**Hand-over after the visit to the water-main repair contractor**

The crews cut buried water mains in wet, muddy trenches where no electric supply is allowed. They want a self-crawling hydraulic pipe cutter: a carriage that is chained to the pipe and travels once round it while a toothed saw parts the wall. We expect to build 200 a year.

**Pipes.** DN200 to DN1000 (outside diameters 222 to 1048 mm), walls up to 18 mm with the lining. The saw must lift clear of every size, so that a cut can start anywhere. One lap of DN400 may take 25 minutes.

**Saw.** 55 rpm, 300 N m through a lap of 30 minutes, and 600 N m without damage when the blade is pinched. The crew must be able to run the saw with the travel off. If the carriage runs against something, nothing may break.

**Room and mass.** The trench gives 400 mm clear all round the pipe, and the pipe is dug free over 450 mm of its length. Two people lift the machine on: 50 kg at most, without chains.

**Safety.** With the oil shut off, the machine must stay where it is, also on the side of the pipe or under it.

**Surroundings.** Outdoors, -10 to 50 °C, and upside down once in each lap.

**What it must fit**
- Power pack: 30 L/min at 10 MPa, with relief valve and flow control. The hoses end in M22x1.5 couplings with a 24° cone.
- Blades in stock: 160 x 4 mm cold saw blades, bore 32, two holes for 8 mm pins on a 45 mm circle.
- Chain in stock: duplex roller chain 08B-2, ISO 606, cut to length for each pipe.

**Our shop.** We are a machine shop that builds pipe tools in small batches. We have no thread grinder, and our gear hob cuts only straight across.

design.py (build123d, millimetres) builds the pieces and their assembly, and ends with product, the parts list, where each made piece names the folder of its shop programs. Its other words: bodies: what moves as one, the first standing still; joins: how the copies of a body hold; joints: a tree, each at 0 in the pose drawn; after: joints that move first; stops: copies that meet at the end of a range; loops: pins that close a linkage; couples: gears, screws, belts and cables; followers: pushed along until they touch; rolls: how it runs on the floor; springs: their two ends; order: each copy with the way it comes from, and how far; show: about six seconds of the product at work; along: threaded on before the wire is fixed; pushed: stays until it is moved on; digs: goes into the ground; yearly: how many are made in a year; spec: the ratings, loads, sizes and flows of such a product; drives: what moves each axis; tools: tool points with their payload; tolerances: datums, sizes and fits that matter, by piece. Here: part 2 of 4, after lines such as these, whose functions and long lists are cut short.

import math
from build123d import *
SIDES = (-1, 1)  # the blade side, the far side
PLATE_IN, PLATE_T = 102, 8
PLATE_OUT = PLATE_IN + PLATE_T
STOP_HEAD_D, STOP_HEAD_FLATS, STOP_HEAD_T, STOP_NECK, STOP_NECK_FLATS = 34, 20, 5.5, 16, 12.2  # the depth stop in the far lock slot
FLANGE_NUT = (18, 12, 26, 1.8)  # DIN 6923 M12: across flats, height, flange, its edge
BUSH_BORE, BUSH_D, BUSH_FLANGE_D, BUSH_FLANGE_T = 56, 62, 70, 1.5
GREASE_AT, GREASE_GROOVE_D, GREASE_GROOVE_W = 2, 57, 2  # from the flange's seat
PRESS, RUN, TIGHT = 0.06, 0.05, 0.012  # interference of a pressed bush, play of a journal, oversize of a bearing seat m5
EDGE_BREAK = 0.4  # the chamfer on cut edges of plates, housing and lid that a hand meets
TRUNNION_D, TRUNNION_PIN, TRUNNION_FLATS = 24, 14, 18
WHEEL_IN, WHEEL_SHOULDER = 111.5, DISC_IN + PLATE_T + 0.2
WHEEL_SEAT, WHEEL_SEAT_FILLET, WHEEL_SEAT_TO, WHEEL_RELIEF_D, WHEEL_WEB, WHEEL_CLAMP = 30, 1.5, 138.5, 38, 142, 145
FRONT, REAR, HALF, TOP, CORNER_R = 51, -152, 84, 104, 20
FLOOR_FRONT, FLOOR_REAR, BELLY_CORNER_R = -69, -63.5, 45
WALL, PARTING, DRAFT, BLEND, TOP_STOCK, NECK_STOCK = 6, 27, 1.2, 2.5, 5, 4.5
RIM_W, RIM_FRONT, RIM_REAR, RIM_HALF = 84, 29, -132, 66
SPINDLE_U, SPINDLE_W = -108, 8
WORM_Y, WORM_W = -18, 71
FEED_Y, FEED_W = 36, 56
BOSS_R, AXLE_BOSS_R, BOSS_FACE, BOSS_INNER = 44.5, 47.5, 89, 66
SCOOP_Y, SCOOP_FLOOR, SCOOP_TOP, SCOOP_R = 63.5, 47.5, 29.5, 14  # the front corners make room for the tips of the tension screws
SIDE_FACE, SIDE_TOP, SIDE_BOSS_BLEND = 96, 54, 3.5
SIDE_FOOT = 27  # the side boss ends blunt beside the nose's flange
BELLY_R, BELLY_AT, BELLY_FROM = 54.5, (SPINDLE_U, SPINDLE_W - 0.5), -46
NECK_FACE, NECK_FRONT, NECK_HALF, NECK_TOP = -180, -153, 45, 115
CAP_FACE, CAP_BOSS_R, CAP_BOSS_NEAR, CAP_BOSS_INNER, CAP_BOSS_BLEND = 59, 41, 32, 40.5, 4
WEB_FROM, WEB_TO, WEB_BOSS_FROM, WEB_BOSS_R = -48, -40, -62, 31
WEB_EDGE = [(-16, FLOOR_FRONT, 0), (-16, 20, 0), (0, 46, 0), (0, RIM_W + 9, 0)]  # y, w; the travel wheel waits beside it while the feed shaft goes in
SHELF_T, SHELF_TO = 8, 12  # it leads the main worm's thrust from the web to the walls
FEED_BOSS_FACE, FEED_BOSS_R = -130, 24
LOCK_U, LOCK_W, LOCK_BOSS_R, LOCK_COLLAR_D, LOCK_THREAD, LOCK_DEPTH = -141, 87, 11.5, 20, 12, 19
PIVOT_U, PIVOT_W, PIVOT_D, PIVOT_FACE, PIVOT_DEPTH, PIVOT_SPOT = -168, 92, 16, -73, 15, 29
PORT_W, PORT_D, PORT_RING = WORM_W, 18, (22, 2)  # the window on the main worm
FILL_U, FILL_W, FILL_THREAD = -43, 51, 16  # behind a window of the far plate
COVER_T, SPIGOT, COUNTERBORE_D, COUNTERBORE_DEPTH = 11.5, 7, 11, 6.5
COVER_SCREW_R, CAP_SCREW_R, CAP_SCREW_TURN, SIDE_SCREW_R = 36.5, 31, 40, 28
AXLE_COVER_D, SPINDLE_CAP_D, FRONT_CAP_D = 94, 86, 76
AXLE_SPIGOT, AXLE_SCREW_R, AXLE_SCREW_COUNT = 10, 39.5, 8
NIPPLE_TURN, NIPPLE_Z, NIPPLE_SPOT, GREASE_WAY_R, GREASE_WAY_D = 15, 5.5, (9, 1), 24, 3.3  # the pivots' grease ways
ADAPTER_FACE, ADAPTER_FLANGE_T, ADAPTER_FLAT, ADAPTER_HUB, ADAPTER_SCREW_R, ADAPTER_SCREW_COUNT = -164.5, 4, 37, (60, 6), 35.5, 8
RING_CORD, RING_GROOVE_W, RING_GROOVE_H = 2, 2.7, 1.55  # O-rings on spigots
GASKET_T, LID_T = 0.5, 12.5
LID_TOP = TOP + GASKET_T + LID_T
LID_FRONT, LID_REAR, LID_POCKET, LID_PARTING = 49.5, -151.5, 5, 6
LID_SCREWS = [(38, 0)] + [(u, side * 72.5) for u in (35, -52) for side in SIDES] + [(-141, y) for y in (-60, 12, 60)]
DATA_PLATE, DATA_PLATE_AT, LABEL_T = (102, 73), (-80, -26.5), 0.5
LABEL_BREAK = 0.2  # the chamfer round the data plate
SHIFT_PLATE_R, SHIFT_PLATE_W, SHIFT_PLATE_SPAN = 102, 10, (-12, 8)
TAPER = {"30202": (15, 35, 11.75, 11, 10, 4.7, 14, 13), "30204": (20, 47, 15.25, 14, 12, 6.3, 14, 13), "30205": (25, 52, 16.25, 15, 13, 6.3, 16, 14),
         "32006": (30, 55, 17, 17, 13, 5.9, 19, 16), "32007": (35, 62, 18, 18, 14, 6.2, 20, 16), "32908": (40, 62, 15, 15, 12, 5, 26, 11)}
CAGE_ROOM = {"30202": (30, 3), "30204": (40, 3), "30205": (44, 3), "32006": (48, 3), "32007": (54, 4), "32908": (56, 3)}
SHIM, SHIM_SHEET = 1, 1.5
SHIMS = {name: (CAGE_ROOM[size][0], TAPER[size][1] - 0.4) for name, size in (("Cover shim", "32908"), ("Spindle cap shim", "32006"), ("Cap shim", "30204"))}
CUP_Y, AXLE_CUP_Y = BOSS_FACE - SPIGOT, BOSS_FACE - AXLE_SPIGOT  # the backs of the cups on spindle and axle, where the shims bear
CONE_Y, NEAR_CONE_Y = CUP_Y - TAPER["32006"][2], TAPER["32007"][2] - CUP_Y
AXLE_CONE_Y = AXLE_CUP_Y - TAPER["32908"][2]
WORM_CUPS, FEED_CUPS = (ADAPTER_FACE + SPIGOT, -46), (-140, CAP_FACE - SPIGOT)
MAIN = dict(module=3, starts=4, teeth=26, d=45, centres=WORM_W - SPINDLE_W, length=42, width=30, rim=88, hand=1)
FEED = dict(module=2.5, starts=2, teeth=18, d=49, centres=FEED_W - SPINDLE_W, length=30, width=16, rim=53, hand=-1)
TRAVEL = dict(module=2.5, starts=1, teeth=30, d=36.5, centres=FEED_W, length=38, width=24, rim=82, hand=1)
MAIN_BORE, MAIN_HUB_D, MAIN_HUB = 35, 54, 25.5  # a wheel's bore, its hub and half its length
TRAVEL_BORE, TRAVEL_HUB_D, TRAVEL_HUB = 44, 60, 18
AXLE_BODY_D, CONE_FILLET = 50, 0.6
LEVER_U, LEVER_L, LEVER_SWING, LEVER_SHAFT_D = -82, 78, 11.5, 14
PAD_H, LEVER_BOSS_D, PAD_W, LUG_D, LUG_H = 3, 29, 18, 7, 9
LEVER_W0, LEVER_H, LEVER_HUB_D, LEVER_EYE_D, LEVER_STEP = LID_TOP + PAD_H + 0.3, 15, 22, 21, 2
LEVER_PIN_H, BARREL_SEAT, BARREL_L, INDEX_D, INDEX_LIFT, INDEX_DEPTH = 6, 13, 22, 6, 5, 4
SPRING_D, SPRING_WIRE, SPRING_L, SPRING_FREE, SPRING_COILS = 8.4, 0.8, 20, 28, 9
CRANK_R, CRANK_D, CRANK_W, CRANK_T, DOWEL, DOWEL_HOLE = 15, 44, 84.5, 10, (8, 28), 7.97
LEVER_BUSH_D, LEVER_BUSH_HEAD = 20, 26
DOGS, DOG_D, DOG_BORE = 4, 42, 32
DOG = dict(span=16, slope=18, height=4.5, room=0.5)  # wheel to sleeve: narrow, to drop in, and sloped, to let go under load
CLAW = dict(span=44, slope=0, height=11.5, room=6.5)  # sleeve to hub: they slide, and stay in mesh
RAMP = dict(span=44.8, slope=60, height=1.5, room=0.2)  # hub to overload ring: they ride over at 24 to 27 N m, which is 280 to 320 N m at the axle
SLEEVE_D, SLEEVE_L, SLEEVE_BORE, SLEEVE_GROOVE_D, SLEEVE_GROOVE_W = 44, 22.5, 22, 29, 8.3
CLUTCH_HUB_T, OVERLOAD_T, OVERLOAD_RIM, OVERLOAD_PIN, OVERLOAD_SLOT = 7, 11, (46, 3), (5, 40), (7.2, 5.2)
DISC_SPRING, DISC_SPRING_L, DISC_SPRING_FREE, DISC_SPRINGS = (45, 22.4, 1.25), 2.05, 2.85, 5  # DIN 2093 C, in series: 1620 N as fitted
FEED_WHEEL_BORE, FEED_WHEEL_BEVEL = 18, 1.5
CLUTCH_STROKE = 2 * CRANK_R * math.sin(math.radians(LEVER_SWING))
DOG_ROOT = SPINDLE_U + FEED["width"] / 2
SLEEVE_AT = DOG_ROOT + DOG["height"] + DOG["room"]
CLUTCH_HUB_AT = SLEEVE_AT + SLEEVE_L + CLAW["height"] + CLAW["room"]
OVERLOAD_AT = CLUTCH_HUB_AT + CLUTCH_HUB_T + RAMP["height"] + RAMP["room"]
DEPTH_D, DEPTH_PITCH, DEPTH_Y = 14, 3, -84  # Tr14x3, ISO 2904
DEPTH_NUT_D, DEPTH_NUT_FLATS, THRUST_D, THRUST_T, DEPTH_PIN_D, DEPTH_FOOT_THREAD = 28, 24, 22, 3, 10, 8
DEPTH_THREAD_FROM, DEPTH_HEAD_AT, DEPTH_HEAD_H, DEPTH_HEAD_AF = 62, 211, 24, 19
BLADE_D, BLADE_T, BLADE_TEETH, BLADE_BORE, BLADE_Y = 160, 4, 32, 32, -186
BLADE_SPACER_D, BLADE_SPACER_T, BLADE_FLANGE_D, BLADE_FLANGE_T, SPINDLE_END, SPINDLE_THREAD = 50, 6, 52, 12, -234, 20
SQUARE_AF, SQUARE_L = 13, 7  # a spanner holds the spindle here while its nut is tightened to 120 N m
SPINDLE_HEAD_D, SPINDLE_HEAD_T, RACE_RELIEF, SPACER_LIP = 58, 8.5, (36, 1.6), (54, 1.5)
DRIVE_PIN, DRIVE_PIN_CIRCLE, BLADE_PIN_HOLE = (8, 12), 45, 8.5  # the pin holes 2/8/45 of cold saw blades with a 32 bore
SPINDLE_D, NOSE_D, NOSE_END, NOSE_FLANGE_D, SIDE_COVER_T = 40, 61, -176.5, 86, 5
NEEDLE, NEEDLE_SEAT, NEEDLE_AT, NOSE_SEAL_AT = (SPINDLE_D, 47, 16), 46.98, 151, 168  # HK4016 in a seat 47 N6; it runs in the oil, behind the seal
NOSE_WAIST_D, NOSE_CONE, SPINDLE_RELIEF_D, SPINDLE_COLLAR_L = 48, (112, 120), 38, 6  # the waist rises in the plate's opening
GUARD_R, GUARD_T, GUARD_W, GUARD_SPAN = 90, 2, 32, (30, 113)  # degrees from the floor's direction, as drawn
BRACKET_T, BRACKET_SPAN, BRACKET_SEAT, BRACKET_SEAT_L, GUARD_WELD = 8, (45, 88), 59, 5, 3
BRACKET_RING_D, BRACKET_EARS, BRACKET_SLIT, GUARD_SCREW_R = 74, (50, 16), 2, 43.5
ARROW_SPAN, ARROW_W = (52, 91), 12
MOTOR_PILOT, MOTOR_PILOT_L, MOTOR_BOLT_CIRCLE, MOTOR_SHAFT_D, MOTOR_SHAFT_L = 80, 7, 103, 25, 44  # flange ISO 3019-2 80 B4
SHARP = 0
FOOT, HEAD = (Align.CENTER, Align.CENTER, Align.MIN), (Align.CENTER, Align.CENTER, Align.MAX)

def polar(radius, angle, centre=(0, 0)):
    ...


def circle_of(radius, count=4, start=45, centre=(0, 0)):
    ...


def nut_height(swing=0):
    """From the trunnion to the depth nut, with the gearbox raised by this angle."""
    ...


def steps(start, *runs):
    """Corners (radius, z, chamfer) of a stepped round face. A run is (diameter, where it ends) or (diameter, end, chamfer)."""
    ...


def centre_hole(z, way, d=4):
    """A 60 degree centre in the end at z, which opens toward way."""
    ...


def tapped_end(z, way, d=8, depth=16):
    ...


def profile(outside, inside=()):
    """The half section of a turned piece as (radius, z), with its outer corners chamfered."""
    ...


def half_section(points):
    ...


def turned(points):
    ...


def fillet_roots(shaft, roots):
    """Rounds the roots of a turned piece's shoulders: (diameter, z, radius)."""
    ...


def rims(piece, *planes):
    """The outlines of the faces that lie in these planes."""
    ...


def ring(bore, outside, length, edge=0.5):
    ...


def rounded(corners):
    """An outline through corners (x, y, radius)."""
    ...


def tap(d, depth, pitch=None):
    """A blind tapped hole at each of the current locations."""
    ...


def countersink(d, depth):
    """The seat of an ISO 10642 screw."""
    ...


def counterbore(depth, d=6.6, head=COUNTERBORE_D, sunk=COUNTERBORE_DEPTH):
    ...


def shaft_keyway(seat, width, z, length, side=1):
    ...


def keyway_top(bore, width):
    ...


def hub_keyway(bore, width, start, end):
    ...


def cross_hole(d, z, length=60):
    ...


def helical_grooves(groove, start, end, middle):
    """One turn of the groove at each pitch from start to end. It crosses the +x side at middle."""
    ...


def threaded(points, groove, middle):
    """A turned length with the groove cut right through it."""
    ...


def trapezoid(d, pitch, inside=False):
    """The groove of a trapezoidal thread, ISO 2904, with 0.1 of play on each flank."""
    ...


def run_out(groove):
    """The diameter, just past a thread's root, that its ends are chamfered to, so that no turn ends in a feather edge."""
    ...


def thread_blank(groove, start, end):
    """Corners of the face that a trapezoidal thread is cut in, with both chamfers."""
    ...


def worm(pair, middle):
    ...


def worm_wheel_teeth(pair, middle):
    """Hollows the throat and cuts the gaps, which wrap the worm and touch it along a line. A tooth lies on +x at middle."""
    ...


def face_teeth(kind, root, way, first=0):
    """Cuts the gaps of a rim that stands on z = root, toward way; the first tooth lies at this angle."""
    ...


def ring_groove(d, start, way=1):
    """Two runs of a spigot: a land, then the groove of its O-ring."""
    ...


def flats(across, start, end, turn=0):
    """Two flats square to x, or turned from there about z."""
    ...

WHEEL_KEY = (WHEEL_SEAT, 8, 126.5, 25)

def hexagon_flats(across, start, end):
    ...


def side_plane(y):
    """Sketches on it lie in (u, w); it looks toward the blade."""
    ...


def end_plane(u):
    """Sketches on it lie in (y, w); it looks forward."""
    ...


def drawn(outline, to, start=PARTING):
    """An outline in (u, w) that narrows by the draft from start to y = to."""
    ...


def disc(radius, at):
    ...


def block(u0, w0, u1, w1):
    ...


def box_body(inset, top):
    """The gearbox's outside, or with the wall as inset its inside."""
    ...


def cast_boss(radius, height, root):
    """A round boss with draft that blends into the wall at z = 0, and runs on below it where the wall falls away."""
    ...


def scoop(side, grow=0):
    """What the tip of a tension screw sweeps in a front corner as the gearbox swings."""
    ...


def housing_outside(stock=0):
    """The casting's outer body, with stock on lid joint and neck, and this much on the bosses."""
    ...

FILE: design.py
def rim_opening():
    return rounded([(u, y, 12) for u, y in ((RIM_FRONT, RIM_HALF), (RIM_REAR, RIM_HALF), (RIM_REAR, -RIM_HALF), (RIM_FRONT, -RIM_HALF))])


def housing_room(top=TOP + 1):
    """What the core leaves: the oil bath and the opening under the lid, less bosses and the web and shelf that carry the main worm."""
    with BuildPart() as room:
        add(box_body(WALL, RIM_W + 2))
        extrude(Plane.XY.offset(RIM_W - 4) * rim_opening(), amount=top - RIM_W + 4)
        add(drawn(disc(BELLY_R - WALL, BELLY_AT), BELLY_FROM + WALL, PARTING - WALL))
        for side in SIDES:
            for at, radius in (((0, 0), AXLE_BOSS_R), ((SPINDLE_U, SPINDLE_W), BOSS_R)):
                with Locations(*facing(-side, WALL - HALF, [at])):
                    add(cast_boss(radius - 1.5, HALF - WALL - BOSS_INNER - 0.5, 2), mode=Mode.SUBTRACT)
            add(scoop(side, WALL), mode=Mode.SUBTRACT)
            with BuildSketch(side_plane(side * (BOSS_INNER - 1))):
                with Locations((LOCK_U, LOCK_W)):
                    Circle(LOCK_BOSS_R)
            extrude(amount=-side * 20, mode=Mode.SUBTRACT)
        for u, to, at, radius in ((CAP_BOSS_INNER, FRONT, (FEED_Y, FEED_W), FRONT_CAP_D / 2), (FEED_BOSS_FACE, REAR, (FEED_Y, FEED_W), FEED_BOSS_R),
                                  (WEB_BOSS_FROM, WEB_TO + 0.5, (WORM_Y, WORM_W), WEB_BOSS_R)):
            extrude(end_plane(u) * disc(radius, at), amount=to - u, mode=Mode.SUBTRACT)
        extrude(end_plane(WEB_FROM) * rounded([(-HALF, FLOOR_FRONT, 0), *WEB_EDGE, (-HALF, RIM_W + 9, 0)]), amount=WEB_TO - WEB_FROM, mode=Mode.SUBTRACT)
        extrude(end_plane(WEB_TO - 1) * block(-HALF, WORM_W - SHELF_T / 2, SHELF_TO, WORM_W + SHELF_T / 2), amount=FRONT - WEB_TO, mode=Mode.SUBTRACT)
    return room.part


AXLE_HOLES, AXLE_SCREWS = [circle_of(AXLE_SCREW_R, AXLE_SCREW_COUNT, 180 / AXLE_SCREW_COUNT - turn) for turn in (0, NIPPLE_TURN)]
SPINDLE_SCREWS = circle_of(COVER_SCREW_R, centre=(SPINDLE_U, SPINDLE_W))
NOSE_SCREWS = circle_of(COVER_SCREW_R, 6, 0, (SPINDLE_U, SPINDLE_W))
SIDE_SCREWS = [polar(SIDE_SCREW_R, angle, (SPINDLE_U, SIDE_TOP)) for angle in (38, 142)]
CAP_HOLES = [at for side in SIDES for at in circle_of(CAP_SCREW_R, 2, side * CAP_SCREW_TURN)]
CAP_SCREWS = [(FEED_Y + y, FEED_W - x) for x, y in CAP_HOLES]
FEED_WAY_TURN = math.degrees(math.atan2(FEED_W - WORM_W, FEED_Y - WORM_Y))
ADAPTER_HOLES = circle_of(ADAPTER_SCREW_R, ADAPTER_SCREW_COUNT, 180 / ADAPTER_SCREW_COUNT)
ADAPTER_SCREWS = circle_of(ADAPTER_SCREW_R, ADAPTER_SCREW_COUNT, 180 / ADAPTER_SCREW_COUNT + FEED_WAY_TURN, (WORM_Y, WORM_W))
FLANGE_SCREWS = circle_of(MOTOR_BOLT_CIRCLE / 2, centre=(WORM_Y, WORM_W))
PORT_SEAT_D, PORT_SEAT_DEPTH = PORT_RING[0] + 2 * PORT_RING[1], 1.55
WORM_WAY_D, WEB_HOLE_D, WORM_SEAT_TO, FEED_WAY_D, LEAD_IN = 59, CAGE_ROOM["30205"][0], -143.5, 38, 0.8
NOSE_SPOT = NOSE_FLANGE_D + 6
FEED_CLIP = (37, 1.6, 1.5)  # DIN 472 35 x 1.5: groove, slot, ring
FEED_CLIP_AT = FEED_CUPS[0] - CAGE_ROOM["30202"][1]
COVER_TAP, SIDE_TAP, ADAPTER_TAP, MOTOR_TAP, LOCK_TAP = 12.5, 11, 9.5, 19, LOCK_DEPTH + 2.7


def facing(side, y, points):
    """Places on a side face of the gearbox, z outward."""
    return [Plane((u, side * y, w), x_dir=(1, 0, 0), z_dir=(0, side, 0)).location for u, w in points]


def endwise(way, u, points):
    """Places on an end face of the gearbox, z outward, x down."""
    return [Plane((u, y, w), x_dir=(0, 0, -1), z_dir=(way, 0, 0)).location for y, w in points]


def bore(places, d, depth):
    with Locations(*places):
        Cylinder(d / 2, depth, align=HEAD, mode=Mode.SUBTRACT)


def lead_in(places, d, edge=LEAD_IN):
    with Locations(*places):
        Cone(d / 2 - 1, d / 2 + edge, edge + 1, align=HEAD, mode=Mode.SUBTRACT)


def joint_rim(housing):
    """The lid joint's outer edge, from one side of the neck round to the other."""
    return [edge for edge in rims(housing, Plane.XY.offset(TOP)).edges() if edge.center().X > NECK_FRONT + 1]


def boss_rims(housing, y):
    """The edges round the boss faces at y, each as a chain; the nose's seat has one only below the side boss."""
    return [[edge for edge in rim.edges() if y != -BOSS_FACE or edge.center().Z < SIDE_FOOT - 1] for rim in rims(housing, side_plane(y))]


def make_housing():
    spindle, worm_axis, feed_axis = [(SPINDLE_U, SPINDLE_W)], [(WORM_Y, WORM_W)], [(FEED_Y, FEED_W)]
    axle_faces = facing(-1, BOSS_FACE, [(0, 0)]) + facing(1, BOSS_FACE, [(0, 0)])
    with BuildPart() as housing:
        add(housing_outside())
        add(housing_room(), mode=Mode.SUBTRACT)
        split(bisect_by=end_plane(NECK_FACE), keep=Keep.TOP)
        with Locations((NECK_FRONT, 0, TOP)):
            Box(2 * -NECK_FRONT, 2 * PLATE_IN, 20, align=(Align.MIN, Align.CENTER, Align.MIN), mode=Mode.SUBTRACT)
        bore(facing(-1, 3 - PIVOT_FACE, [(PIVOT_U, PIVOT_W)]), PIVOT_SPOT, 3)
        through = BOSS_FACE - BOSS_INNER + 1
        bore(axle_faces, TAPER["32908"][1], through)
        bore(facing(1, BOSS_FACE, spindle), TAPER["32006"][1], through)
        bore(facing(-1, SIDE_FACE, spindle), TAPER["32007"][1], SIDE_FACE - BOSS_INNER + 1)
        bore(facing(-1, SIDE_FACE, spindle), NOSE_SPOT, SIDE_FACE - BOSS_FACE)
        extrude(side_plane(-BOSS_FACE) * block(SPINDLE_U - NOSE_SPOT / 2, SPINDLE_W, SPINDLE_U + NOSE_SPOT / 2, SIDE_FOOT), amount=SIDE_FACE - BOSS_FACE, mode=Mode.SUBTRACT)
        bore(facing(-1, SIDE_FACE, [(SPINDLE_U, PORT_W)]), PORT_D, SIDE_FACE - HALF + WALL + 1)
        bore(facing(-1, SIDE_FACE, [(SPINDLE_U, PORT_W)]), PORT_SEAT_D, PORT_SEAT_DEPTH)
        bore(facing(-1, -PIVOT_FACE, [(PIVOT_U, PIVOT_W)]), PIVOT_D, PIVOT_DEPTH)
        bore(facing(1, BOSS_FACE, [(FILL_U, FILL_W)]), FILL_THREAD, BOSS_FACE - HALF + WALL + 1)
        for d, to in ((MOTOR_PILOT, ADAPTER_FACE), (TAPER["32908"][1], WORM_SEAT_TO), (WORM_WAY_D, RIM_REAR + 1), (TAPER["30205"][1], WORM_CUPS[1]), (WEB_HOLE_D, WEB_TO + 1)):
            bore(endwise(-1, NECK_FACE, worm_axis), d, to - NECK_FACE)
        bore(endwise(1, CAP_FACE, feed_axis), TAPER["30204"][1], CAP_FACE - CAP_BOSS_INNER + 1)
        bore(endwise(-1, NECK_FACE, feed_axis), TAPER["30202"][1], FEED_BOSS_FACE + 1 - NECK_FACE)
        bore(endwise(-1, NECK_FACE, feed_axis), FEED_WAY_D, REAR - NECK_FACE)
        bore(endwise(-1, FEED_CLIP_AT - FEED_CLIP[1], feed_axis), *FEED_CLIP[:2])
        lead_in(axle_faces + endwise(-1, ADAPTER_FACE, worm_axis), TAPER["32908"][1])
        lead_in(facing(1, BOSS_FACE, spindle), TAPER["32006"][1])
        lead_in(facing(-1, BOSS_FACE, spindle), TAPER["32007"][1])
        lead_in(endwise(1, CAP_FACE, feed_axis), TAPER["30204"][1])
        with Locations(*facing(-1, BOSS_FACE, AXLE_SCREWS + NOSE_SCREWS), *facing(1, BOSS_FACE, AXLE_SCREWS + SPINDLE_SCREWS), *endwise(1, CAP_FACE, CAP_SCREWS), *[(*at, TOP) for at in LID_SCREWS]):
            tap(6, COVER_TAP)
        with Locations(*facing(-1, SIDE_FACE, SIDE_SCREWS)):
            tap(5, SIDE_TAP)
        with Locations(*endwise(-1, ADAPTER_FACE, ADAPTER_SCREWS)):
            tap(4, ADAPTER_TAP)
        with Locations(*endwise(-1, NECK_FACE, FLANGE_SCREWS)):
            tap(8, MOTOR_TAP)
        with Locations(*[place for side in SIDES for place in facing(side, SIDE_FACE, [(LOCK_U, LOCK_W)])]):
            tap(LOCK_THREAD, LOCK_TAP)
        chamfer(joint_rim(housing.part) + [edge for side in SIDES for y in (BOSS_FACE, SIDE_FACE) for rim in boss_rims(housing.part, side * y) for edge in rim], EDGE_BREAK)
        chamfer(rims(housing.part, end_plane(NECK_FACE), end_plane(CAP_FACE)).edges(), EDGE_BREAK)
    return housing.part


# ================================================================ lid and covers
LEVER_AT = (LEVER_U, FEED_Y)
INDEX_HOLES = [polar(LEVER_L, side * LEVER_SWING, LEVER_AT) for side in SIDES]
LUG_ANGLE = LEVER_SWING + 2 * math.degrees(math.asin((LEVER_EYE_D + LUG_D) / 4 / LEVER_L))
LUGS = [polar(LEVER_L, side * LUG_ANGLE, LEVER_AT) for side in SIDES]
DATA_STUDS = [(DATA_PLATE_AT[0] + a * (DATA_PLATE[0] / 2 - 3), DATA_PLATE_AT[1] + b * (DATA_PLATE[1] / 2 - 3)) for a in SIDES for b in SIDES]
SHIFT_STUDS = [polar(SHIFT_PLATE_R, angle, LEVER_AT) for angle in SHIFT_PLATE_SPAN]
STUD_D, STUD_L = 2, 4


def lid_outline():
    return rounded([(u, y, CORNER_R) for u, y in ((LID_FRONT, HALF), (LID_REAR, HALF), (LID_REAR, -HALF), (LID_FRONT, -HALF))])


def lid_body(stock=0):
    """The casting, with this much stock under the joint and on the lever's boss."""
    with BuildPart() as lid:
        widest = Plane.XY.offset(LID_PARTING) * lid_outline()
        extrude(widest, amount=LID_T - LID_PARTING, taper=DRAFT)
        fillet(lid.edges().group_by(Axis.Z)[-1], 3)
        extrude(-widest, amount=LID_PARTING + stock, taper=DRAFT)
        with BuildSketch(Plane.XY.offset(-stock)):
            add(rim_opening())
            with Locations(LEVER_AT):
                Circle(LEVER_BOSS_D / 2, mode=Mode.SUBTRACT)
        extrude(amount=LID_POCKET + stock, taper=3, mode=Mode.SUBTRACT)
        fillet([e for e in lid.edges() if abs(e.center().Z - LID_POCKET) < 0.01], 2.5)
        with Locations((*LEVER_AT, LID_T)):
            Cone(LEVER_BOSS_D / 2, LEVER_BOSS_D / 2 - 0.2 * (PAD_H + stock), PAD_H + stock, align=FOOT)
        with BuildSketch(Plane.XY.offset(LID_T)):
            SlotArc(CenterArc(LEVER_AT, LEVER_L, 5 - LUG_ANGLE, 2 * LUG_ANGLE - 10), PAD_W)
        extrude(amount=PAD_H - 0.7, taper=10)
        fillet([e for e in lid.edges() if abs(e.center().Z - LID_T) < 0.01 and math.dist(tuple(e.center())[:2], LEVER_AT) < LEVER_BOSS_D], 2)
        with Locations(*[(*at, LID_T) for at in LUGS]):
            Cone(LUG_D / 2 + 1.6, LUG_D / 2 + 1.2, LUG_H, align=FOOT)
    return lid.part


def lever_rims(lid):
    """The edges round the lever's boss and the tops of its stops."""
    return rims(lid, Plane.XY.offset(LID_T + PAD_H)).sort_by(SortBy.LENGTH)[-1:] + rims(lid, Plane.XY.offset(LID_T + LUG_H))


def make_lid():
    with BuildPart() as lid:
        add(lid_body())
        with BuildSketch(Plane.XY.offset(LID_T + PAD_H)):  # the lever's stops are milled round, true to the index holes
            with Locations(*LUGS):
                Circle(LUG_D)
                Circle(LUG_D / 2, mode=Mode.SUBTRACT)
        extrude(amount=LUG_H, mode=Mode.SUBTRACT)
        with Locations(*[(*at, LID_T) for at in LID_SCREWS]):
            counterbore(LID_T)
        bore([(*LEVER_AT, LID_T + PAD_H)], LEVER_BUSH_D, LID_T + PAD_H)
        lead_in([Location((*LEVER_AT, 0), (180, 0, 0))], LEVER_BUSH_D)
        bore([(*at, LID_T + PAD_H) for at in INDEX_HOLES], INDEX_D + 0.2, INDEX_DEPTH + 1)
        bore([(*at, LID_T) for at in DATA_STUDS + SHIFT_STUDS], STUD_D, STUD_L + 0.5)
        lead_in([(*at, LID_T) for at in LID_SCREWS], COUNTERBORE_D, EDGE_BREAK)
        chamfer(lever_rims(lid.part).edges(), EDGE_BREAK)
        with BuildPart(mode=Mode.SUBTRACT):  # the chamfer round the joint
            rise = EDGE_BREAK + LID_PARTING * math.tan(math.radians(DRAFT))
            extrude(lid_outline(), amount=rise)
            extrude(-(Plane.XY.offset(rise) * lid_outline()), amount=rise, taper=45, mode=Mode.SUBTRACT)
    return lid.part


def make_lid_gasket():
    with BuildPart() as gasket:
        with BuildSketch():
            add(lid_outline())
            add(rim_opening(), mode=Mode.SUBTRACT)
            with Locations(*LID_SCREWS):
                Circle(3.3, mode=Mode.SUBTRACT)
        extrude(amount=GASKET_T)
    return gasket.part


def make_data_plate():
    with BuildPart() as plate:
        with BuildSketch():
            with Locations(DATA_PLATE_AT):
                RectangleRounded(*DATA_PLATE, 1)
            with Locations(*DATA_STUDS):
                Circle(STUD_D / 2 + 0.2, mode=Mode.SUBTRACT)
        extrude(amount=LABEL_T)
        chamfer(rims(plate.part, Plane.XY.offset(LABEL_T)).edges(), LABEL_BREAK)
    return plate.part


def make_shift_plate():
    with BuildPart() as plate:
        with BuildSketch():
            SlotArc(CenterArc(LEVER_AT, SHIFT_PLATE_R, SHIFT_PLATE_SPAN[0], SHIFT_PLATE_SPAN[1] - SHIFT_PLATE_SPAN[0]), SHIFT_PLATE_W)
            with Locations(*SHIFT_STUDS):
                Circle(STUD_D / 2 + 0.2, mode=Mode.SUBTRACT)
        extrude(amount=LABEL_T)
    return plate.part


def spigot(d, length=SPIGOT):
    """The part of a cover that lies in the bore; the face of the boss is z = 0."""
    return (*ring_groove(d, ring_at(length) - RING_GROOVE_W / 2), (d - RUN, 0))


def ring_at(length=SPIGOT):
    """The middle of a spigot's O-ring."""
    return (SHIM - length) / 2 - 0.2


def seal_seat(size, seal, cup=-SPIGOT):
    """Two runs of a cover's bore, from the back of this bearing's cup: the cage's room, then the seat of a lip seal."""
    d, depth = CAGE_ROOM[size]
    return (d, cup + depth), (seal[1], cup + depth + SEAL_W)


SPIGOT_END = SHIM - SPIGOT
SEAL_W, SHAFT_SEAL = 7, (40, 52)  # lip seals DIN 3760 AS, with a dust lip: shaft, bore
COVER_FLANGE, COVER_HUB = PLATE_IN - BUSH_FLANGE_T - 0.1 - BOSS_FACE, PLATE_OUT - BOSS_FACE
NOSE_L = -NOSE_END - BOSS_FACE
AXLE_SEAT, ADAPTER_SEAT = seal_seat("32908", SHAFT_SEAL, -AXLE_SPIGOT), seal_seat("32908", SHAFT_SEAL)
AXLE_COVER = profile(steps(SHIM - AXLE_SPIGOT, *spigot(TAPER["32908"][1], AXLE_SPIGOT), (AXLE_COVER_D, COVER_FLANGE), (BUSH_BORE - 2 * RUN, COVER_HUB)),
                     steps(SHIM - AXLE_SPIGOT, *AXLE_SEAT, (SHAFT_SEAL[0] + 1, COVER_HUB, 0.3)))
NIPPLE_R, NIPPLE_TAP, PLUG_TAP, GREASE_OUTLET = AXLE_COVER_D / 2 - NIPPLE_SPOT[1], 7.5, 5.2, PLATE_IN + GREASE_AT - BOSS_FACE
NIPPLE_SEAT = Pos(NIPPLE_R, 0, NIPPLE_Z) * Rot(0, 90, 0)
SPINDLE_CAP_RECESS = (25, 8)  # for the screw in the spindle's end
SPINDLE_CAP = profile(steps(SPIGOT_END, *spigot(TAPER["32006"][1]), (SPINDLE_CAP_D, COVER_T)), steps(SPIGOT_END, (CAGE_ROOM["32006"][0], 0), (*SPINDLE_CAP_RECESS, SHARP), (0, COVER_T)))
DRAIN_THREAD, FRONT_CAP_FLAT = 12, SCOOP_Y + 0.5 - FEED_Y  # the far tension screw passes the flat
FRONT_CAP = profile(steps(SPIGOT_END, *spigot(TAPER["30204"][1]), (FRONT_CAP_D, COVER_T, 1)), steps(SPIGOT_END, (CAGE_ROOM["30204"][0], -1), (DRAIN_THREAD, COVER_T, SHARP)))
SPINDLE_NOSE = profile(steps(SPIGOT_END, *spigot(TAPER["32007"][1]), (NOSE_FLANGE_D, COVER_T), (NOSE_WAIST_D, NOSE_CONE[0] - BOSS_FACE))
                       + steps(NOSE_CONE[1] - BOSS_FACE, (NOSE_D, NOSE_L - BRACKET_SEAT_L, 0.2), (BRACKET_SEAT, NOSE_L)),
                       steps(SPIGOT_END, (CAGE_ROOM["32007"][0], 1), (SPINDLE_D + 1, NEEDLE_AT - BOSS_FACE), (NEEDLE_SEAT, NOSE_SEAL_AT - BOSS_FACE), (SHAFT_SEAL[1], NOSE_L)))
NOSE_HOLES = circle_of(COVER_SCREW_R, len(NOSE_SCREWS), 0)
MOTOR_ADAPTER = profile(steps(SPIGOT_END, *spigot(TAPER["32908"][1]), (MOTOR_PILOT - 0.4, ADAPTER_FLANGE_T), ADAPTER_HUB), steps(SPIGOT_END, *ADAPTER_SEAT, (SHAFT_SEAL[1] - 4, ADAPTER_HUB[1])))
CUP_RING = ring(CAGE_ROOM["30202"][0], TAPER["30202"][1] - 2 * RUN, CAGE_ROOM["30202"][1], 0.3)


def cover(points, holes, face=COVER_T):
    with BuildPart() as piece:
        revolve(half_section(points), Axis.Z)
        with Locations(*[(*at, face) for at in holes]):
            counterbore(face, sunk=face - COVER_T + COUNTERBORE_DEPTH)
    return piece.part


def make_axle_cover():
    """Its hub is the gearbox's pivot. Grease goes in at the rim, along the hub and out into the groove of the pivot bush."""
    with BuildPart() as piece:
        add(cover(AXLE_COVER, AXLE_HOLES, COVER_FLANGE))
        bore([NIPPLE_SEAT * Pos(0, 0, NIPPLE_SPOT[1])], *NIPPLE_SPOT)
        bore([NIPPLE_SEAT], GREASE_WAY_D - 0.3, NIPPLE_R - GREASE_WAY_R)
        bore([(GREASE_WAY_R, 0, COVER_HUB)], GREASE_WAY_D, COVER_HUB - NIPPLE_Z + 2)
        bore([Pos(BUSH_BORE / 2, 0, GREASE_OUTLET) * Rot(0, 90, 0)], GREASE_GROOVE_W, BUSH_BORE / 2 - GREASE_WAY_R)
        with Locations(NIPPLE_SEAT):
            tap(6, NIPPLE_TAP)
        with Locations((GREASE_WAY_R, 0, COVER_HUB)):
            tap(4, PLUG_TAP)
    return piece.part


def make_spindle_cap():
    return cover(SPINDLE_CAP, circle_of(COVER_SCREW_R))


def make_front_cap():
    with BuildPart() as cap:
        add(cover(FRONT_CAP, CAP_HOLES))
        split(bisect_by=Plane.XZ.offset(-FRONT_CAP_FLAT), keep=Keep.TOP)
    return cap.part


def make_spindle_nose():
    return cover(SPINDLE_NOSE, NOSE_HOLES)


def make_motor_adapter():
    """It holds the main worm's rear cup and seal by screws of its own, so the gearbox is set and tight without the motor."""
    with BuildPart() as adapter:
        revolve(half_section(MOTOR_ADAPTER), Axis.Z)
        bore([(*at, ADAPTER_FLANGE_T) for at in ADAPTER_HOLES], 4.5, ADAPTER_FLANGE_T)
        split(bisect_by=Plane.YZ.offset(ADAPTER_FLAT), keep=Keep.BOTTOM)  # the feed shaft's rear bearing goes in past this flat
    return adapter.part


def make_cup_ring():
    return turned(CUP_RING)


def make_cover_shim():
    return turned(ring(*SHIMS["Cover shim"], SHIM, SHARP))


def make_spindle_cap_shim():
    return turned(ring(*SHIMS["Spindle cap shim"], SHIM, SHARP))


def make_cap_shim():
    return turned(ring(*SHIMS["Cap shim"], SHIM, SHARP))


SIDE_COVER_R, SIDE_COVER_TOP_R, SIDE_COVER_FOOT = 43, 36, 36


def side_cover_outline():
    lean = math.degrees(math.asin((SIDE_COVER_R - SIDE_COVER_TOP_R) / (SIDE_TOP - SPINDLE_W)))
    low, high = [[polar(radius, angle, (SPINDLE_U, w)) for angle in (lean, turn, 180 - lean)] for radius, w, turn in ((SIDE_COVER_R, SPINDLE_W, -90), (SIDE_COVER_TOP_R, SIDE_TOP, 90))]
    with BuildSketch() as outline:
        with BuildLine():
            ThreePointArc(*low)
            ThreePointArc(*high)
            Line(low[0], high[0])
            Line(low[2], high[2])
        make_face()
        with Locations((SPINDLE_U, SPINDLE_W)):
            Rectangle(NOSE_SPOT, 2 * (SIDE_COVER_FOOT - SPINDLE_W), mode=Mode.SUBTRACT)
            Circle(NOSE_FLANGE_D / 2 + 1, mode=Mode.SUBTRACT)
    return outline.sketch


def make_side_cover():
    with BuildPart() as plate:
        extrude(side_cover_outline(), amount=SIDE_COVER_T, dir=(0, 0, 1))
        with Locations(*[(*at, SIDE_COVER_T) for at in SIDE_SCREWS]):
            countersink(5, SIDE_COVER_T)
    return plate.part


LOCK_END = PLATE_OUT + FLANGE_NUT[1]  # the chain runs past it
LOCK_SOCKET = (6, 4.5)  # across flats, depth
LOCK_STUD = profile(steps(SIDE_FACE - LOCK_DEPTH, (LOCK_THREAD, SIDE_FACE - 3, 1.2), (LOCK_THREAD - 2.4, SIDE_FACE), (LOCK_COLLAR_D, PLATE_IN - 0.1), (LOCK_THREAD, LOCK_END, 1.2)),
                    steps(SIDE_FACE - LOCK_DEPTH, (0, LOCK_END - LOCK_SOCKET[1] - 1), (LOCK_SOCKET[0] - 0.1, LOCK_END, SHARP)))
STOP_NECK_TO = PLATE_OUT - 3.8
DEPTH_STOP = profile(steps(PLATE_IN - STOP_HEAD_T, (STOP_HEAD_D, PLATE_IN), (STOP_NECK + 1.2, STOP_NECK_TO), (LOCK_THREAD - 2.4, PLATE_OUT - 0.8), (LOCK_THREAD, LOCK_END, 1.2)))


def make_lock_stud():
    with BuildPart() as stud:
        revolve(half_section(LOCK_STUD), Axis.Z)
        socket(*LOCK_SOCKET, LOCK_END)
    return stud.part


def make_depth_stop():
    """It is clamped in the far lock slot at the pipe's tick. The lock stud's collar lands on its head before the gearbox's floor can reach the pipe."""
    with BuildPart() as stop:
        revolve(half_section(DEPTH_STOP), Axis.Z)
        flats(STOP_HEAD_FLATS, PLATE_IN - STOP_HEAD_T, PLATE_IN)
        with BuildSketch(Plane.XY.offset(PLATE_IN)):  # the oval neck keeps it from turning in the slot
            Circle(STOP_HEAD_D / 2)
            SlotOverall(STOP_NECK, STOP_NECK_FLATS, rotation=90, mode=Mode.SUBTRACT)
        extrude(amount=STOP_NECK_TO - PLATE_IN, mode=Mode.SUBTRACT)
    return stop.part


# ================================================================ shafts and gears; z is the gearbox's u or y
QUILL_END, QUILL_FLOOR, QUILL_KEYWAY = NECK_FACE + MOTOR_PILOT_L + 1, NECK_FACE + MOTOR_SHAFT_L + 1, NECK_FACE + MOTOR_SHAFT_L - 7
QUILL_RELIEF, QUILL_COLLAR = (33, 4), (46, 6.5)  # the groove that the slotting tool runs out into, and the collar round it
MOTOR_KEY = (MOTOR_SHAFT_D, 8, 24, 32)
WORM_CONES = WORM_CUPS[0] + TAPER["32908"][2], WORM_CUPS[1] - TAPER["30205"][2]
FEED_CONES = FEED_CUPS[0] + TAPER["30202"][2], FEED_CUPS[1] - TAPER["30204"][2]
WORM_CORE, FEED_CORE = 37, 28
WORM_END, FEED_ENDS = WORM_CUPS[1] - 1.5, (FEED_CUPS[0] + 1.5, FEED_CUPS[1] - 1.5)


def main_worm(worm_step):
    return profile(steps(QUILL_END, (TAPER["32908"][0] + TIGHT, WORM_CONES[0], 1), (QUILL_COLLAR[0], WORM_CONES[0] + QUILL_COLLAR[1]), (WORM_CORE, SPINDLE_U - MAIN["length"] / 2), *worm_step,
                         (WORM_CORE, WORM_CONES[1]), (TAPER["30205"][0] + TIGHT, WORM_END)),
                   steps(QUILL_END, (MOTOR_SHAFT_D, QUILL_KEYWAY), (QUILL_RELIEF[0], QUILL_KEYWAY + QUILL_RELIEF[1], SHARP), (MOTOR_SHAFT_D, QUILL_FLOOR), (0, QUILL_FLOOR))[:-1] + centre_hole(WORM_END, 1))


def make_main_worm():
    with BuildPart() as shaft:
        revolve(half_section(main_worm([])), Axis.Z)
        hub_keyway(*MOTOR_KEY[:2], QUILL_END, QUILL_KEYWAY)
        add(worm(MAIN, SPINDLE_U))
    return shaft.part


MAIN_KEY = (MAIN_BORE, 10, WORM_Y, 50)  # seat, width, place, length; each keyed bronze wheel has two keys, opposite

MAIN_KEYWAY = (*MAIN_KEY[:2], MAIN_KEY[2] + MAIN_KEY[1] / 4, MAIN_KEY[3] + MAIN_KEY[1] / 2)  # it runs out past the key's square end
FEED_WORM_KEY = (TAPER["32006"][0], 8, FEED_Y, 40)
TRAVEL_KEY = (TRAVEL_BORE, 12, FEED_Y, 32)
BLADE_SHOULDER, BLADE_STACK = BLADE_Y + SPINDLE_HEAD_T, BLADE_Y - BLADE_T - BLADE_SPACER_T
DRIVE_PINS, RACE_FROM, RACE_TO = circle_of(DRIVE_PIN_CIRCLE / 2, 2, 0), BLADE_SHOULDER + RACE_RELIEF[1], 2 - NEEDLE_AT
SPINDLE_TAIL, END_PLATE_D, END_PLATE_T = CUP_Y - 1, 36, 4  # the end plate clamps cones, spacer, wheel and worm against the spindle's collar
SPINDLE_ROOT_D, MAIN_SEAT_TO = SPINDLE_THREAD - 3.6, WORM_Y + MAIN_HUB - 0.5
SPINDLE = profile(steps(SPINDLE_END, (SPINDLE_ROOT_D, SPINDLE_END + SQUARE_L), (SPINDLE_THREAD, BLADE_STACK - 7, 1.6), (SPINDLE_ROOT_D, BLADE_STACK - 2), (BLADE_BORE - RUN, BLADE_Y),
                        (SPINDLE_HEAD_D, BLADE_SHOULDER), (RACE_RELIEF[0], RACE_FROM, SHARP), (SPINDLE_D, RACE_TO))
                  + steps(RACE_TO + 3, (SPINDLE_RELIEF_D, -CUP_Y - SPINDLE_COLLAR_L - 3))  # the oil's way to the needles
                  + steps(-CUP_Y - SPINDLE_COLLAR_L, (SPINDLE_D - 2 * RUN, -CUP_Y), (MAIN_BORE + TIGHT, NEAR_CONE_Y + 1), (MAIN_BORE - 0.03, MAIN_SEAT_TO), (TAPER["32006"][0] + TIGHT, SPINDLE_TAIL)),
                  centre_hole(SPINDLE_END, -1, 5) + tapped_end(SPINDLE_TAIL, 1))
END_PLATE = ring(8.5, END_PLATE_D, END_PLATE_T, 0.3)


def make_end_plate():
    return turned(END_PLATE)


def make_spindle():
    with BuildPart() as shaft:
        revolve(half_section(SPINDLE), Axis.Z)
        for key in (MAIN_KEYWAY, (*MAIN_KEYWAY, -1), FEED_WORM_KEY):
            shaft_keyway(*key)
        for turn in (0, 90):
            flats(SQUARE_AF, SPINDLE_END, SPINDLE_END + SQUARE_L, turn)
        bore([(*at, BLADE_SHOULDER) for at in DRIVE_PINS], DOWEL_HOLE, SPINDLE_HEAD_T)
    return shaft.part


def wheel_blank(pair, middle, bore_d, hub_d, hub):
    return profile(steps(middle - hub, (hub_d, middle - pair["width"] / 2), (pair["rim"], middle + pair["width"] / 2), (hub_d, middle + hub)), steps(middle - hub, (bore_d, middle + hub, 1)))


MAIN_WHEEL, TRAVEL_WHEEL = wheel_blank(MAIN, WORM_Y, MAIN_BORE, MAIN_HUB_D, MAIN_HUB), wheel_blank(TRAVEL, FEED_Y, TRAVEL_BORE, TRAVEL_HUB_D, TRAVEL_HUB)
DRIVING_DOG = DOG["span"] + 0.3
FEED_WHEEL_BACK = SPINDLE_U - FEED["width"] / 2
FEED_WHEEL = profile(steps(FEED_CONES[0] + 0.2, (24, FEED_WHEEL_BACK)) + [(DOG_D / 2, FEED_WHEEL_BACK, 0)]
                     + steps(FEED_WHEEL_BACK + FEED_WHEEL_BEVEL, (FEED["rim"], DOG_ROOT - FEED_WHEEL_BEVEL)) + steps(DOG_ROOT, (DOG_D, DOG_ROOT + DOG["height"])),
                     steps(FEED_CONES[0] + 0.2, (FEED_WHEEL_BORE, DOG_ROOT), (DOG_BORE, DOG_ROOT + DOG["height"])))


def keyed_wheel(points, pair, key):
    with BuildPart() as piece:
        revolve(half_section(points), Axis.Z)
        with Locations((0, 0, key[2])):
            Box(2 * keyway_top(*key[:2]), key[1], 2 * pair["width"], mode=Mode.SUBTRACT)
        worm_wheel_teeth(pair, key[2])
    return piece.part


def make_main_wheel():
    return keyed_wheel(MAIN_WHEEL, MAIN, MAIN_KEY)


def make_travel_wheel():
    return keyed_wheel(TRAVEL_WHEEL, TRAVEL, TRAVEL_KEY)


def make_feed_wheel():
    with BuildPart() as piece:
        revolve(half_section(FEED_WHEEL), Axis.Z)
        face_teeth(DOG, DOG_ROOT, 1, DRIVING_DOG)
        worm_wheel_teeth(FEED, SPINDLE_U)
    return piece.part


FEED_WORM_FROM, FEED_WORM_HUB = WORM_Y + MAIN_HUB, 42


def feed_worm(worm_step):
    return profile(steps(FEED_WORM_FROM, (FEED_WORM_HUB, FEED_Y - FEED["length"] / 2), *worm_step, (FEED_WORM_HUB, CONE_Y)), steps(FEED_WORM_FROM, (FEED_WORM_KEY[0], CONE_Y)))


def make_feed_worm():
    with BuildPart() as sleeve:
        add(worm(FEED, FEED_Y))
        bore([(0, 0, CONE_Y)], FEED_WORM_KEY[0], CONE_Y)
        revolve(half_section(feed_worm([])), Axis.Z)
        hub_keyway(*FEED_WORM_KEY[:2], FEED_WORM_FROM, CONE_Y)
    return sleeve.part


HUB_CLIP = (21, 1.3, 1.2)  # DIN 471 22 x 1.2: groove, slot, ring
SPRINGS_AT = OVERLOAD_AT + OVERLOAD_T
SPRING_SEAT, OVERLOAD_SLOT_AT = SPRINGS_AT + DISC_SPRINGS * DISC_SPRING_L, OVERLOAD_AT + OVERLOAD_T / 2
OVERLOAD_PIN_AT = OVERLOAD_SLOT_AT + RAMP["height"] / 2


def feed_shaft(worm_step):
    return profile(steps(FEED_ENDS[0], (TAPER["30202"][0] + TIGHT, FEED_CONES[0]), (FEED_WHEEL_BORE - RUN, DOG_ROOT + 0.2), (SLEEVE_BORE - RUN, CLUTCH_HUB_AT - HUB_CLIP[2]),
                         (HUB_CLIP[0], CLUTCH_HUB_AT - HUB_CLIP[2] + HUB_CLIP[1], SHARP), (SLEEVE_BORE - RUN, SPRING_SEAT),
                         (FEED_CORE, -TRAVEL["length"] / 2), *worm_step, (FEED_CORE, FEED_CONES[1]), (TAPER["30204"][0] + TIGHT, FEED_ENDS[1])),
                   centre_hole(FEED_ENDS[0], -1) + centre_hole(FEED_ENDS[1], 1))


def make_feed_shaft():
    with BuildPart() as shaft:
        revolve(half_section(feed_shaft([])), Axis.Z)
        cross_hole(OVERLOAD_PIN[0], OVERLOAD_PIN_AT)
        add(worm(TRAVEL, 0))
    return shaft.part


GROOVE_AT = LEVER_U - CLUTCH_STROKE / 2
CLAW_ROOT, RAMP_ROOT = SLEEVE_AT + SLEEVE_L, CLUTCH_HUB_AT + CLUTCH_HUB_T
CLUTCH_SLEEVE = profile(steps(SLEEVE_AT - DOG["height"], (DOG_D, SLEEVE_AT), (SLEEVE_D, GROOVE_AT - SLEEVE_GROOVE_W / 2), (SLEEVE_GROOVE_D, GROOVE_AT + SLEEVE_GROOVE_W / 2, SHARP), (SLEEVE_D, CLAW_ROOT + CLAW["height"])),
                        steps(SLEEVE_AT - DOG["height"], (DOG_BORE, SLEEVE_AT), (SLEEVE_BORE, CLAW_ROOT), (DOG_BORE, CLAW_ROOT + CLAW["height"])))
CLUTCH_HUB = profile(steps(CLUTCH_HUB_AT - CLAW["height"], (SLEEVE_D, RAMP_ROOT + RAMP["height"], 0.3)),
                     steps(CLUTCH_HUB_AT - CLAW["height"], (DOG_BORE, CLUTCH_HUB_AT), (SLEEVE_BORE, RAMP_ROOT, 0.3), (DOG_BORE, RAMP_ROOT + RAMP["height"], 0.3)))
OVERLOAD_RING = profile(steps(OVERLOAD_AT - RAMP["height"], (SLEEVE_D, SPRINGS_AT - OVERLOAD_RIM[1], 0.3), (OVERLOAD_RIM[0], SPRINGS_AT, 0.3)),
                        steps(OVERLOAD_AT - RAMP["height"], (DOG_BORE, OVERLOAD_AT, 0.3), (SLEEVE_BORE, SPRINGS_AT)))


def make_clutch_sleeve():
    """Sleeve and hub turn freely on the feed shaft. The torque goes from the wheel's dogs through both to the overload ring, and by its pin into the shaft."""
    with BuildPart() as sleeve:
        revolve(half_section(CLUTCH_SLEEVE), Axis.Z)
        face_teeth(DOG, SLEEVE_AT, -1)
        face_teeth(CLAW, CLAW_ROOT, 1)
    return sleeve.part


def make_clutch_hub():
    with BuildPart() as hub:
        revolve(half_section(CLUTCH_HUB), Axis.Z)
        face_teeth(CLAW, CLUTCH_HUB_AT, -1, 180 / DOGS)
        face_teeth(RAMP, RAMP_ROOT, 1, 180 / DOGS)
    return hub.part


def make_overload_ring():
    with BuildPart() as piece:
        revolve(half_section(OVERLOAD_RING), Axis.Z)
        face_teeth(RAMP, OVERLOAD_AT, -1)
        with BuildSketch(Plane.YZ):
            with Locations((0, OVERLOAD_SLOT_AT)):
                SlotOverall(*OVERLOAD_SLOT, rotation=90)
        extrude(amount=SLEEVE_D, both=True, mode=Mode.SUBTRACT)
    return piece.part


AXLE_END, AXLE_D = WHEEL_WEB - 0.7, TAPER["32908"][0] + TIGHT
DRIVE_AXLE = profile(steps(-AXLE_END, (WHEEL_SEAT - 0.02, -WHEEL_IN), (AXLE_D, -AXLE_CONE_Y), (AXLE_BODY_D, FEED_Y - TRAVEL_HUB), (TRAVEL_BORE - 0.03, AXLE_CONE_Y - 1), (AXLE_D, WHEEL_IN), (WHEEL_SEAT - 0.02, AXLE_END)),
                     tapped_end(-AXLE_END, -1) + tapped_end(AXLE_END, 1))
AXLE_FILLETS = [(WHEEL_SEAT - 0.02, side * WHEEL_IN, WHEEL_SEAT_FILLET) for side in SIDES] + [(AXLE_D, y, CONE_FILLET) for y in (-AXLE_CONE_Y, AXLE_CONE_Y - 1)]
AXLE_KEYS = [TRAVEL_KEY] + [(*WHEEL_KEY[:2], side * WHEEL_KEY[2], WHEEL_KEY[3]) for side in SIDES]
SPACER_L, AXLE_SPACER_L = WORM_Y - MAIN_HUB - NEAR_CONE_Y, AXLE_CONE_Y - FEED_Y - TRAVEL_HUB
SPACER_SLEEVE, AXLE_SPACER = ring(MAIN_BORE + 0.1, 44, SPACER_L), ring(TRAVEL_BORE + 0.1, 52, AXLE_SPACER_L)


def make_drive_axle():
    with BuildPart() as shaft:
        revolve(half_section(DRIVE_AXLE), Axis.Z)
        fillet_roots(shaft, AXLE_FILLETS)
        for key in (*AXLE_KEYS, (*TRAVEL_KEY, -1)):
            shaft_keyway(*key)
    return shaft.part


def make_spacer_sleeve():
    return turned(SPACER_SLEEVE)


def make_axle_spacer():
    return turned(AXLE_SPACER)


# ================================================================ clutch lever; z is the gearbox's w
LEVER_W1 = LEVER_W0 + LEVER_H
LEVER_RING_W = TOP + GASKET_T + 6
SHIFT_SHAFT = profile(steps(CRANK_W, (CRANK_D, CRANK_W + CRANK_T), *ring_groove(LEVER_SHAFT_D, LEVER_RING_W), (LEVER_SHAFT_D - RUN, LEVER_W1)))
LEVER_PIN_W, LEVER_BUSH_W = LEVER_W0 + LEVER_PIN_H, CRANK_W + CRANK_T + 0.1
LEVER_BUSH = profile(steps(LEVER_BUSH_W, (LEVER_BUSH_HEAD, TOP + GASKET_T), (LEVER_BUSH_D + PRESS, LID_TOP + PAD_H)), steps(LEVER_BUSH_W, (LEVER_SHAFT_D, LID_TOP + PAD_H, LEAD_IN)))


def make_lever_bush():
    return turned(LEVER_BUSH)


def make_shift_shaft():
    with BuildPart() as shaft:
        revolve(half_section(SHIFT_SHAFT), Axis.Z)
        bore([(CRANK_R, 0, CRANK_W + CRANK_T)], DOWEL_HOLE, CRANK_T)
        cross_hole(4, LEVER_PIN_W)
    return shaft.part


def lever_outline():
    with BuildSketch() as outline:
        Circle(LEVER_HUB_D / 2)
        with Locations((LEVER_L, 0)):
            Circle(LEVER_EYE_D / 2)
        Polygon((0, -8), (LEVER_L, -6), (LEVER_L, 6), (0, 8), align=None)
        fillet([v for v in outline.vertices() if 1 < v.X < LEVER_L - 1 and abs(v.Y) > 1], 4.5)
    return outline.sketch


def make_lever():
    with BuildPart() as lever:
        extrude(lever_outline(), amount=LEVER_H - LEVER_STEP)
        Cylinder(LEVER_HUB_D / 2, LEVER_H, align=FOOT)
        with Locations((LEVER_L, 0)):
            Cylinder(LEVER_EYE_D / 2, LEVER_H, align=FOOT)
            Hole(BARREL_SEAT / 2)
        Hole(LEVER_SHAFT_D / 2)
        with Locations((0, 0, LEVER_PIN_H)):
            Cylinder(2, 2 * LEVER_HUB_D, rotation=(90, 0, 0), mode=Mode.SUBTRACT)
        with Locations((LEVER_L, 0, LEVER_H / 2)):
            Cylinder(2, LEVER_EYE_D, rotation=(90, 0, 0), align=FOOT, mode=Mode.SUBTRACT)
    return lever.part


BARREL_TOP = LEVER_W1 + BARREL_L
SPRING_TOP = BARREL_TOP - 7
INDEX_TIP, INDEX_STEM, KNOB_H, KNOB_PIN_H, KNOB_HOLE = LID_TOP + PAD_H - INDEX_DEPTH, 5, 18, 5, 11
INDEX_BARREL = profile(steps(LEVER_W0, (BARREL_SEAT - RUN, LEVER_W1), (17, BARREL_TOP - 5), (19, BARREL_TOP, 1)), steps(LEVER_W0, (9, SPRING_TOP, 0.3), (INDEX_STEM, BARREL_TOP, SHARP)))
INDEX_PIN = profile(steps(INDEX_TIP, (INDEX_D, LEVER_W0 + 1, 0.8), (9 - 2 * RUN, SPRING_TOP - SPRING_L), (6.4, SPRING_TOP - INDEX_LIFT, 0.2), (INDEX_STEM - 2 * RUN, BARREL_TOP + KNOB_HOLE - 1)))
INDEX_KNOB = profile(steps(0, (15, KNOB_H - 8), (20, KNOB_H, 1.2)), steps(0, (INDEX_STEM, KNOB_HOLE, SHARP)) + [(0, KNOB_HOLE + 0.3 * INDEX_STEM, 0)])


def make_index_barrel():
    return turned(INDEX_BARREL)


def make_index_pin():
    with BuildPart() as pin:
        revolve(half_section(INDEX_PIN), Axis.Z)
        cross_hole(2, BARREL_TOP + KNOB_PIN_H)
    return pin.part


def make_index_knob():
    with BuildPart() as knob:
        revolve(half_section(INDEX_KNOB), Axis.Z)
        cross_hole(2, KNOB_PIN_H)
    return knob.part


def make_index_spring():
    return turned(ring(SPRING_D - 2 * SPRING_WIRE, SPRING_D, SPRING_L, SHARP))


# ================================================================ depth screw
DEPTH_THREAD, DEPTH_NUT_THREAD = trapezoid(DEPTH_D, DEPTH_PITCH), trapezoid(DEPTH_D, DEPTH_PITCH, True)
THRUST_FACE = TRUNNION_FLATS / 2 + THRUST_T
DEPTH_SHOULDER = -THRUST_FACE - 0.25  # the lock nut seats here and leaves end play
DEPTH_FOOT, DEPTH_TOP, DEPTH_PIN_Z = -THRUST_FACE - 12, DEPTH_HEAD_AT + DEPTH_HEAD_H, DEPTH_HEAD_AT + 13
DEPTH_HEAD_CORNERS, DEPTH_HEAD_FLANGE, DEPTH_HEAD_PIN = 21.5, (24, 3), 4
DEPTH_THREAD_TO = DEPTH_HEAD_AT + 0.2  # the mouth of the head's bore seats on the thread's chamfer
DEPTH_CORE, DEPTH_BLANK = steps(DEPTH_THREAD_FROM, (run_out(DEPTH_THREAD), DEPTH_THREAD_TO, SHARP)), thread_blank(DEPTH_THREAD, DEPTH_THREAD_FROM, DEPTH_THREAD_TO)


def depth_screw(middle):
    return profile(steps(DEPTH_FOOT, (DEPTH_FOOT_THREAD, DEPTH_SHOULDER - 2.2, 0.9), (DEPTH_FOOT_THREAD - 1.8, DEPTH_SHOULDER), (DEPTH_PIN_D - 2 * RUN, THRUST_FACE, 0.2),
                         (DEPTH_D, DEPTH_THREAD_FROM - 5, 0.2), (run_out(DEPTH_THREAD), DEPTH_THREAD_FROM))
                   + middle + steps(DEPTH_THREAD_TO, (DEPTH_PIN_D - RUN, DEPTH_TOP)), centre_hole(DEPTH_TOP, 1))


DEPTH_HEAD = profile(steps(0, (DEPTH_HEAD_FLANGE[0], DEPTH_HEAD_FLANGE[1]), (DEPTH_HEAD_CORNERS, DEPTH_HEAD_H, 1.2)), steps(0, (DEPTH_PIN_D, DEPTH_HEAD_H, 0.3)))
DEPTH_NUT_HALF = PIVOT_FACE - DEPTH_Y - 0.2
DEPTH_NUT = profile(steps(-DEPTH_NUT_HALF, (DEPTH_NUT_D, DEPTH_NUT_HALF, 1), (PIVOT_D - RUN, DEPTH_NUT_HALF + PIVOT_DEPTH - 0.5)))
DEPTH_NUT_BORE = thread_blank(DEPTH_NUT_THREAD, -DEPTH_NUT_FLATS / 2, DEPTH_NUT_FLATS / 2)
THRUST_WASHER = ring(DEPTH_PIN_D + 0.2, THRUST_D, THRUST_T, 0.3)


def make_depth_screw():
    with BuildPart() as screw:
        revolve(half_section(depth_screw(DEPTH_CORE)), Axis.Z)
        cross_hole(DEPTH_HEAD_PIN, DEPTH_PIN_Z)
        add(threaded(profile(DEPTH_BLANK), DEPTH_THREAD, nut_height()))
    return screw.part


def make_depth_head():
    with BuildPart() as head:
        revolve(half_section(DEPTH_HEAD), Axis.Z)
        hexagon_flats(DEPTH_HEAD_AF, DEPTH_HEAD_FLANGE[1], DEPTH_HEAD_H)
        with Locations((0, 0, DEPTH_PIN_Z - DEPTH_HEAD_AT)):
            Cylinder(DEPTH_HEAD_PIN / 2, 30, rotation=(90, 0, 0), mode=Mode.SUBTRACT)
    return head.part


def make_depth_nut():
    """Its thread lies along z, its journal along y."""
    with BuildPart() as nut:
        add(turned(DEPTH_NUT), rotation=(-90, 0, 0))
        Box(60, 80, DEPTH_NUT_FLATS, mode=Mode.INTERSECT)
        revolve(half_section(profile(DEPTH_NUT_BORE)), Axis.Z, mode=Mode.SUBTRACT)
        add(helical_grooves(DEPTH_NUT_THREAD, -DEPTH_NUT_FLATS / 2, DEPTH_NUT_FLATS / 2, DEPTH_PITCH / 2), mode=Mode.SUBTRACT)
    return nut.part


def make_thrust_washer():
    return turned(THRUST_WASHER)


# ================================================================ blade clamp and guard
BLADE_SPACER = profile(steps(0, (BLADE_SPACER_D, BLADE_SPACER_T - SPACER_LIP[1]), (SPACER_LIP[0], BLADE_SPACER_T)), steps(0, (BLADE_BORE, BLADE_SPACER_T)))
BLADE_FLANGE = profile(steps(0, (BLADE_FLANGE_D, BLADE_FLANGE_T, 1)), steps(0, (BLADE_BORE, 4), (SPINDLE_THREAD + 0.5, BLADE_FLANGE_T)))
ARROW_RIVETS, RIVET_D = (ARROW_SPAN[0] + 3.5, ARROW_SPAN[1] - 3.5), 3


def make_blade_spacer():
    return turned(BLADE_SPACER)


def make_blade_flange():
    return turned(BLADE_FLANGE)


def on_guard(angle, radius):
    return Rot(0, 0, angle) * Pos(radius, 0, GUARD_W / 2) * Rot(0, 90, 0)


def rolled(radius, thickness, width, span):
    with BuildPart() as strip:
        with BuildSketch(Plane.XZ.rotated((0, 0, span[0]))):
            with Locations((radius + thickness / 2, GUARD_W / 2)):
                Rectangle(thickness, width)
        revolve(axis=Axis.Z, revolution_arc=span[1] - span[0])
        with Locations(*[on_guard(angle, radius) for angle in ARROW_RIVETS]):
            Cylinder(RIVET_D / 2 + 0.1, 10, mode=Mode.SUBTRACT)
    return strip.part


def make_guard():
    return rolled(GUARD_R, GUARD_T, GUARD_W, GUARD_SPAN)


def make_arrow_plate():
    return rolled(GUARD_R + GUARD_T, LABEL_T, ARROW_W, ARROW_SPAN)


BRACKET_SCREW = Pos(-GUARD_SCREW_R, BRACKET_EARS[1] / 2, BRACKET_T / 2) * Rot(-90, 0, 0)
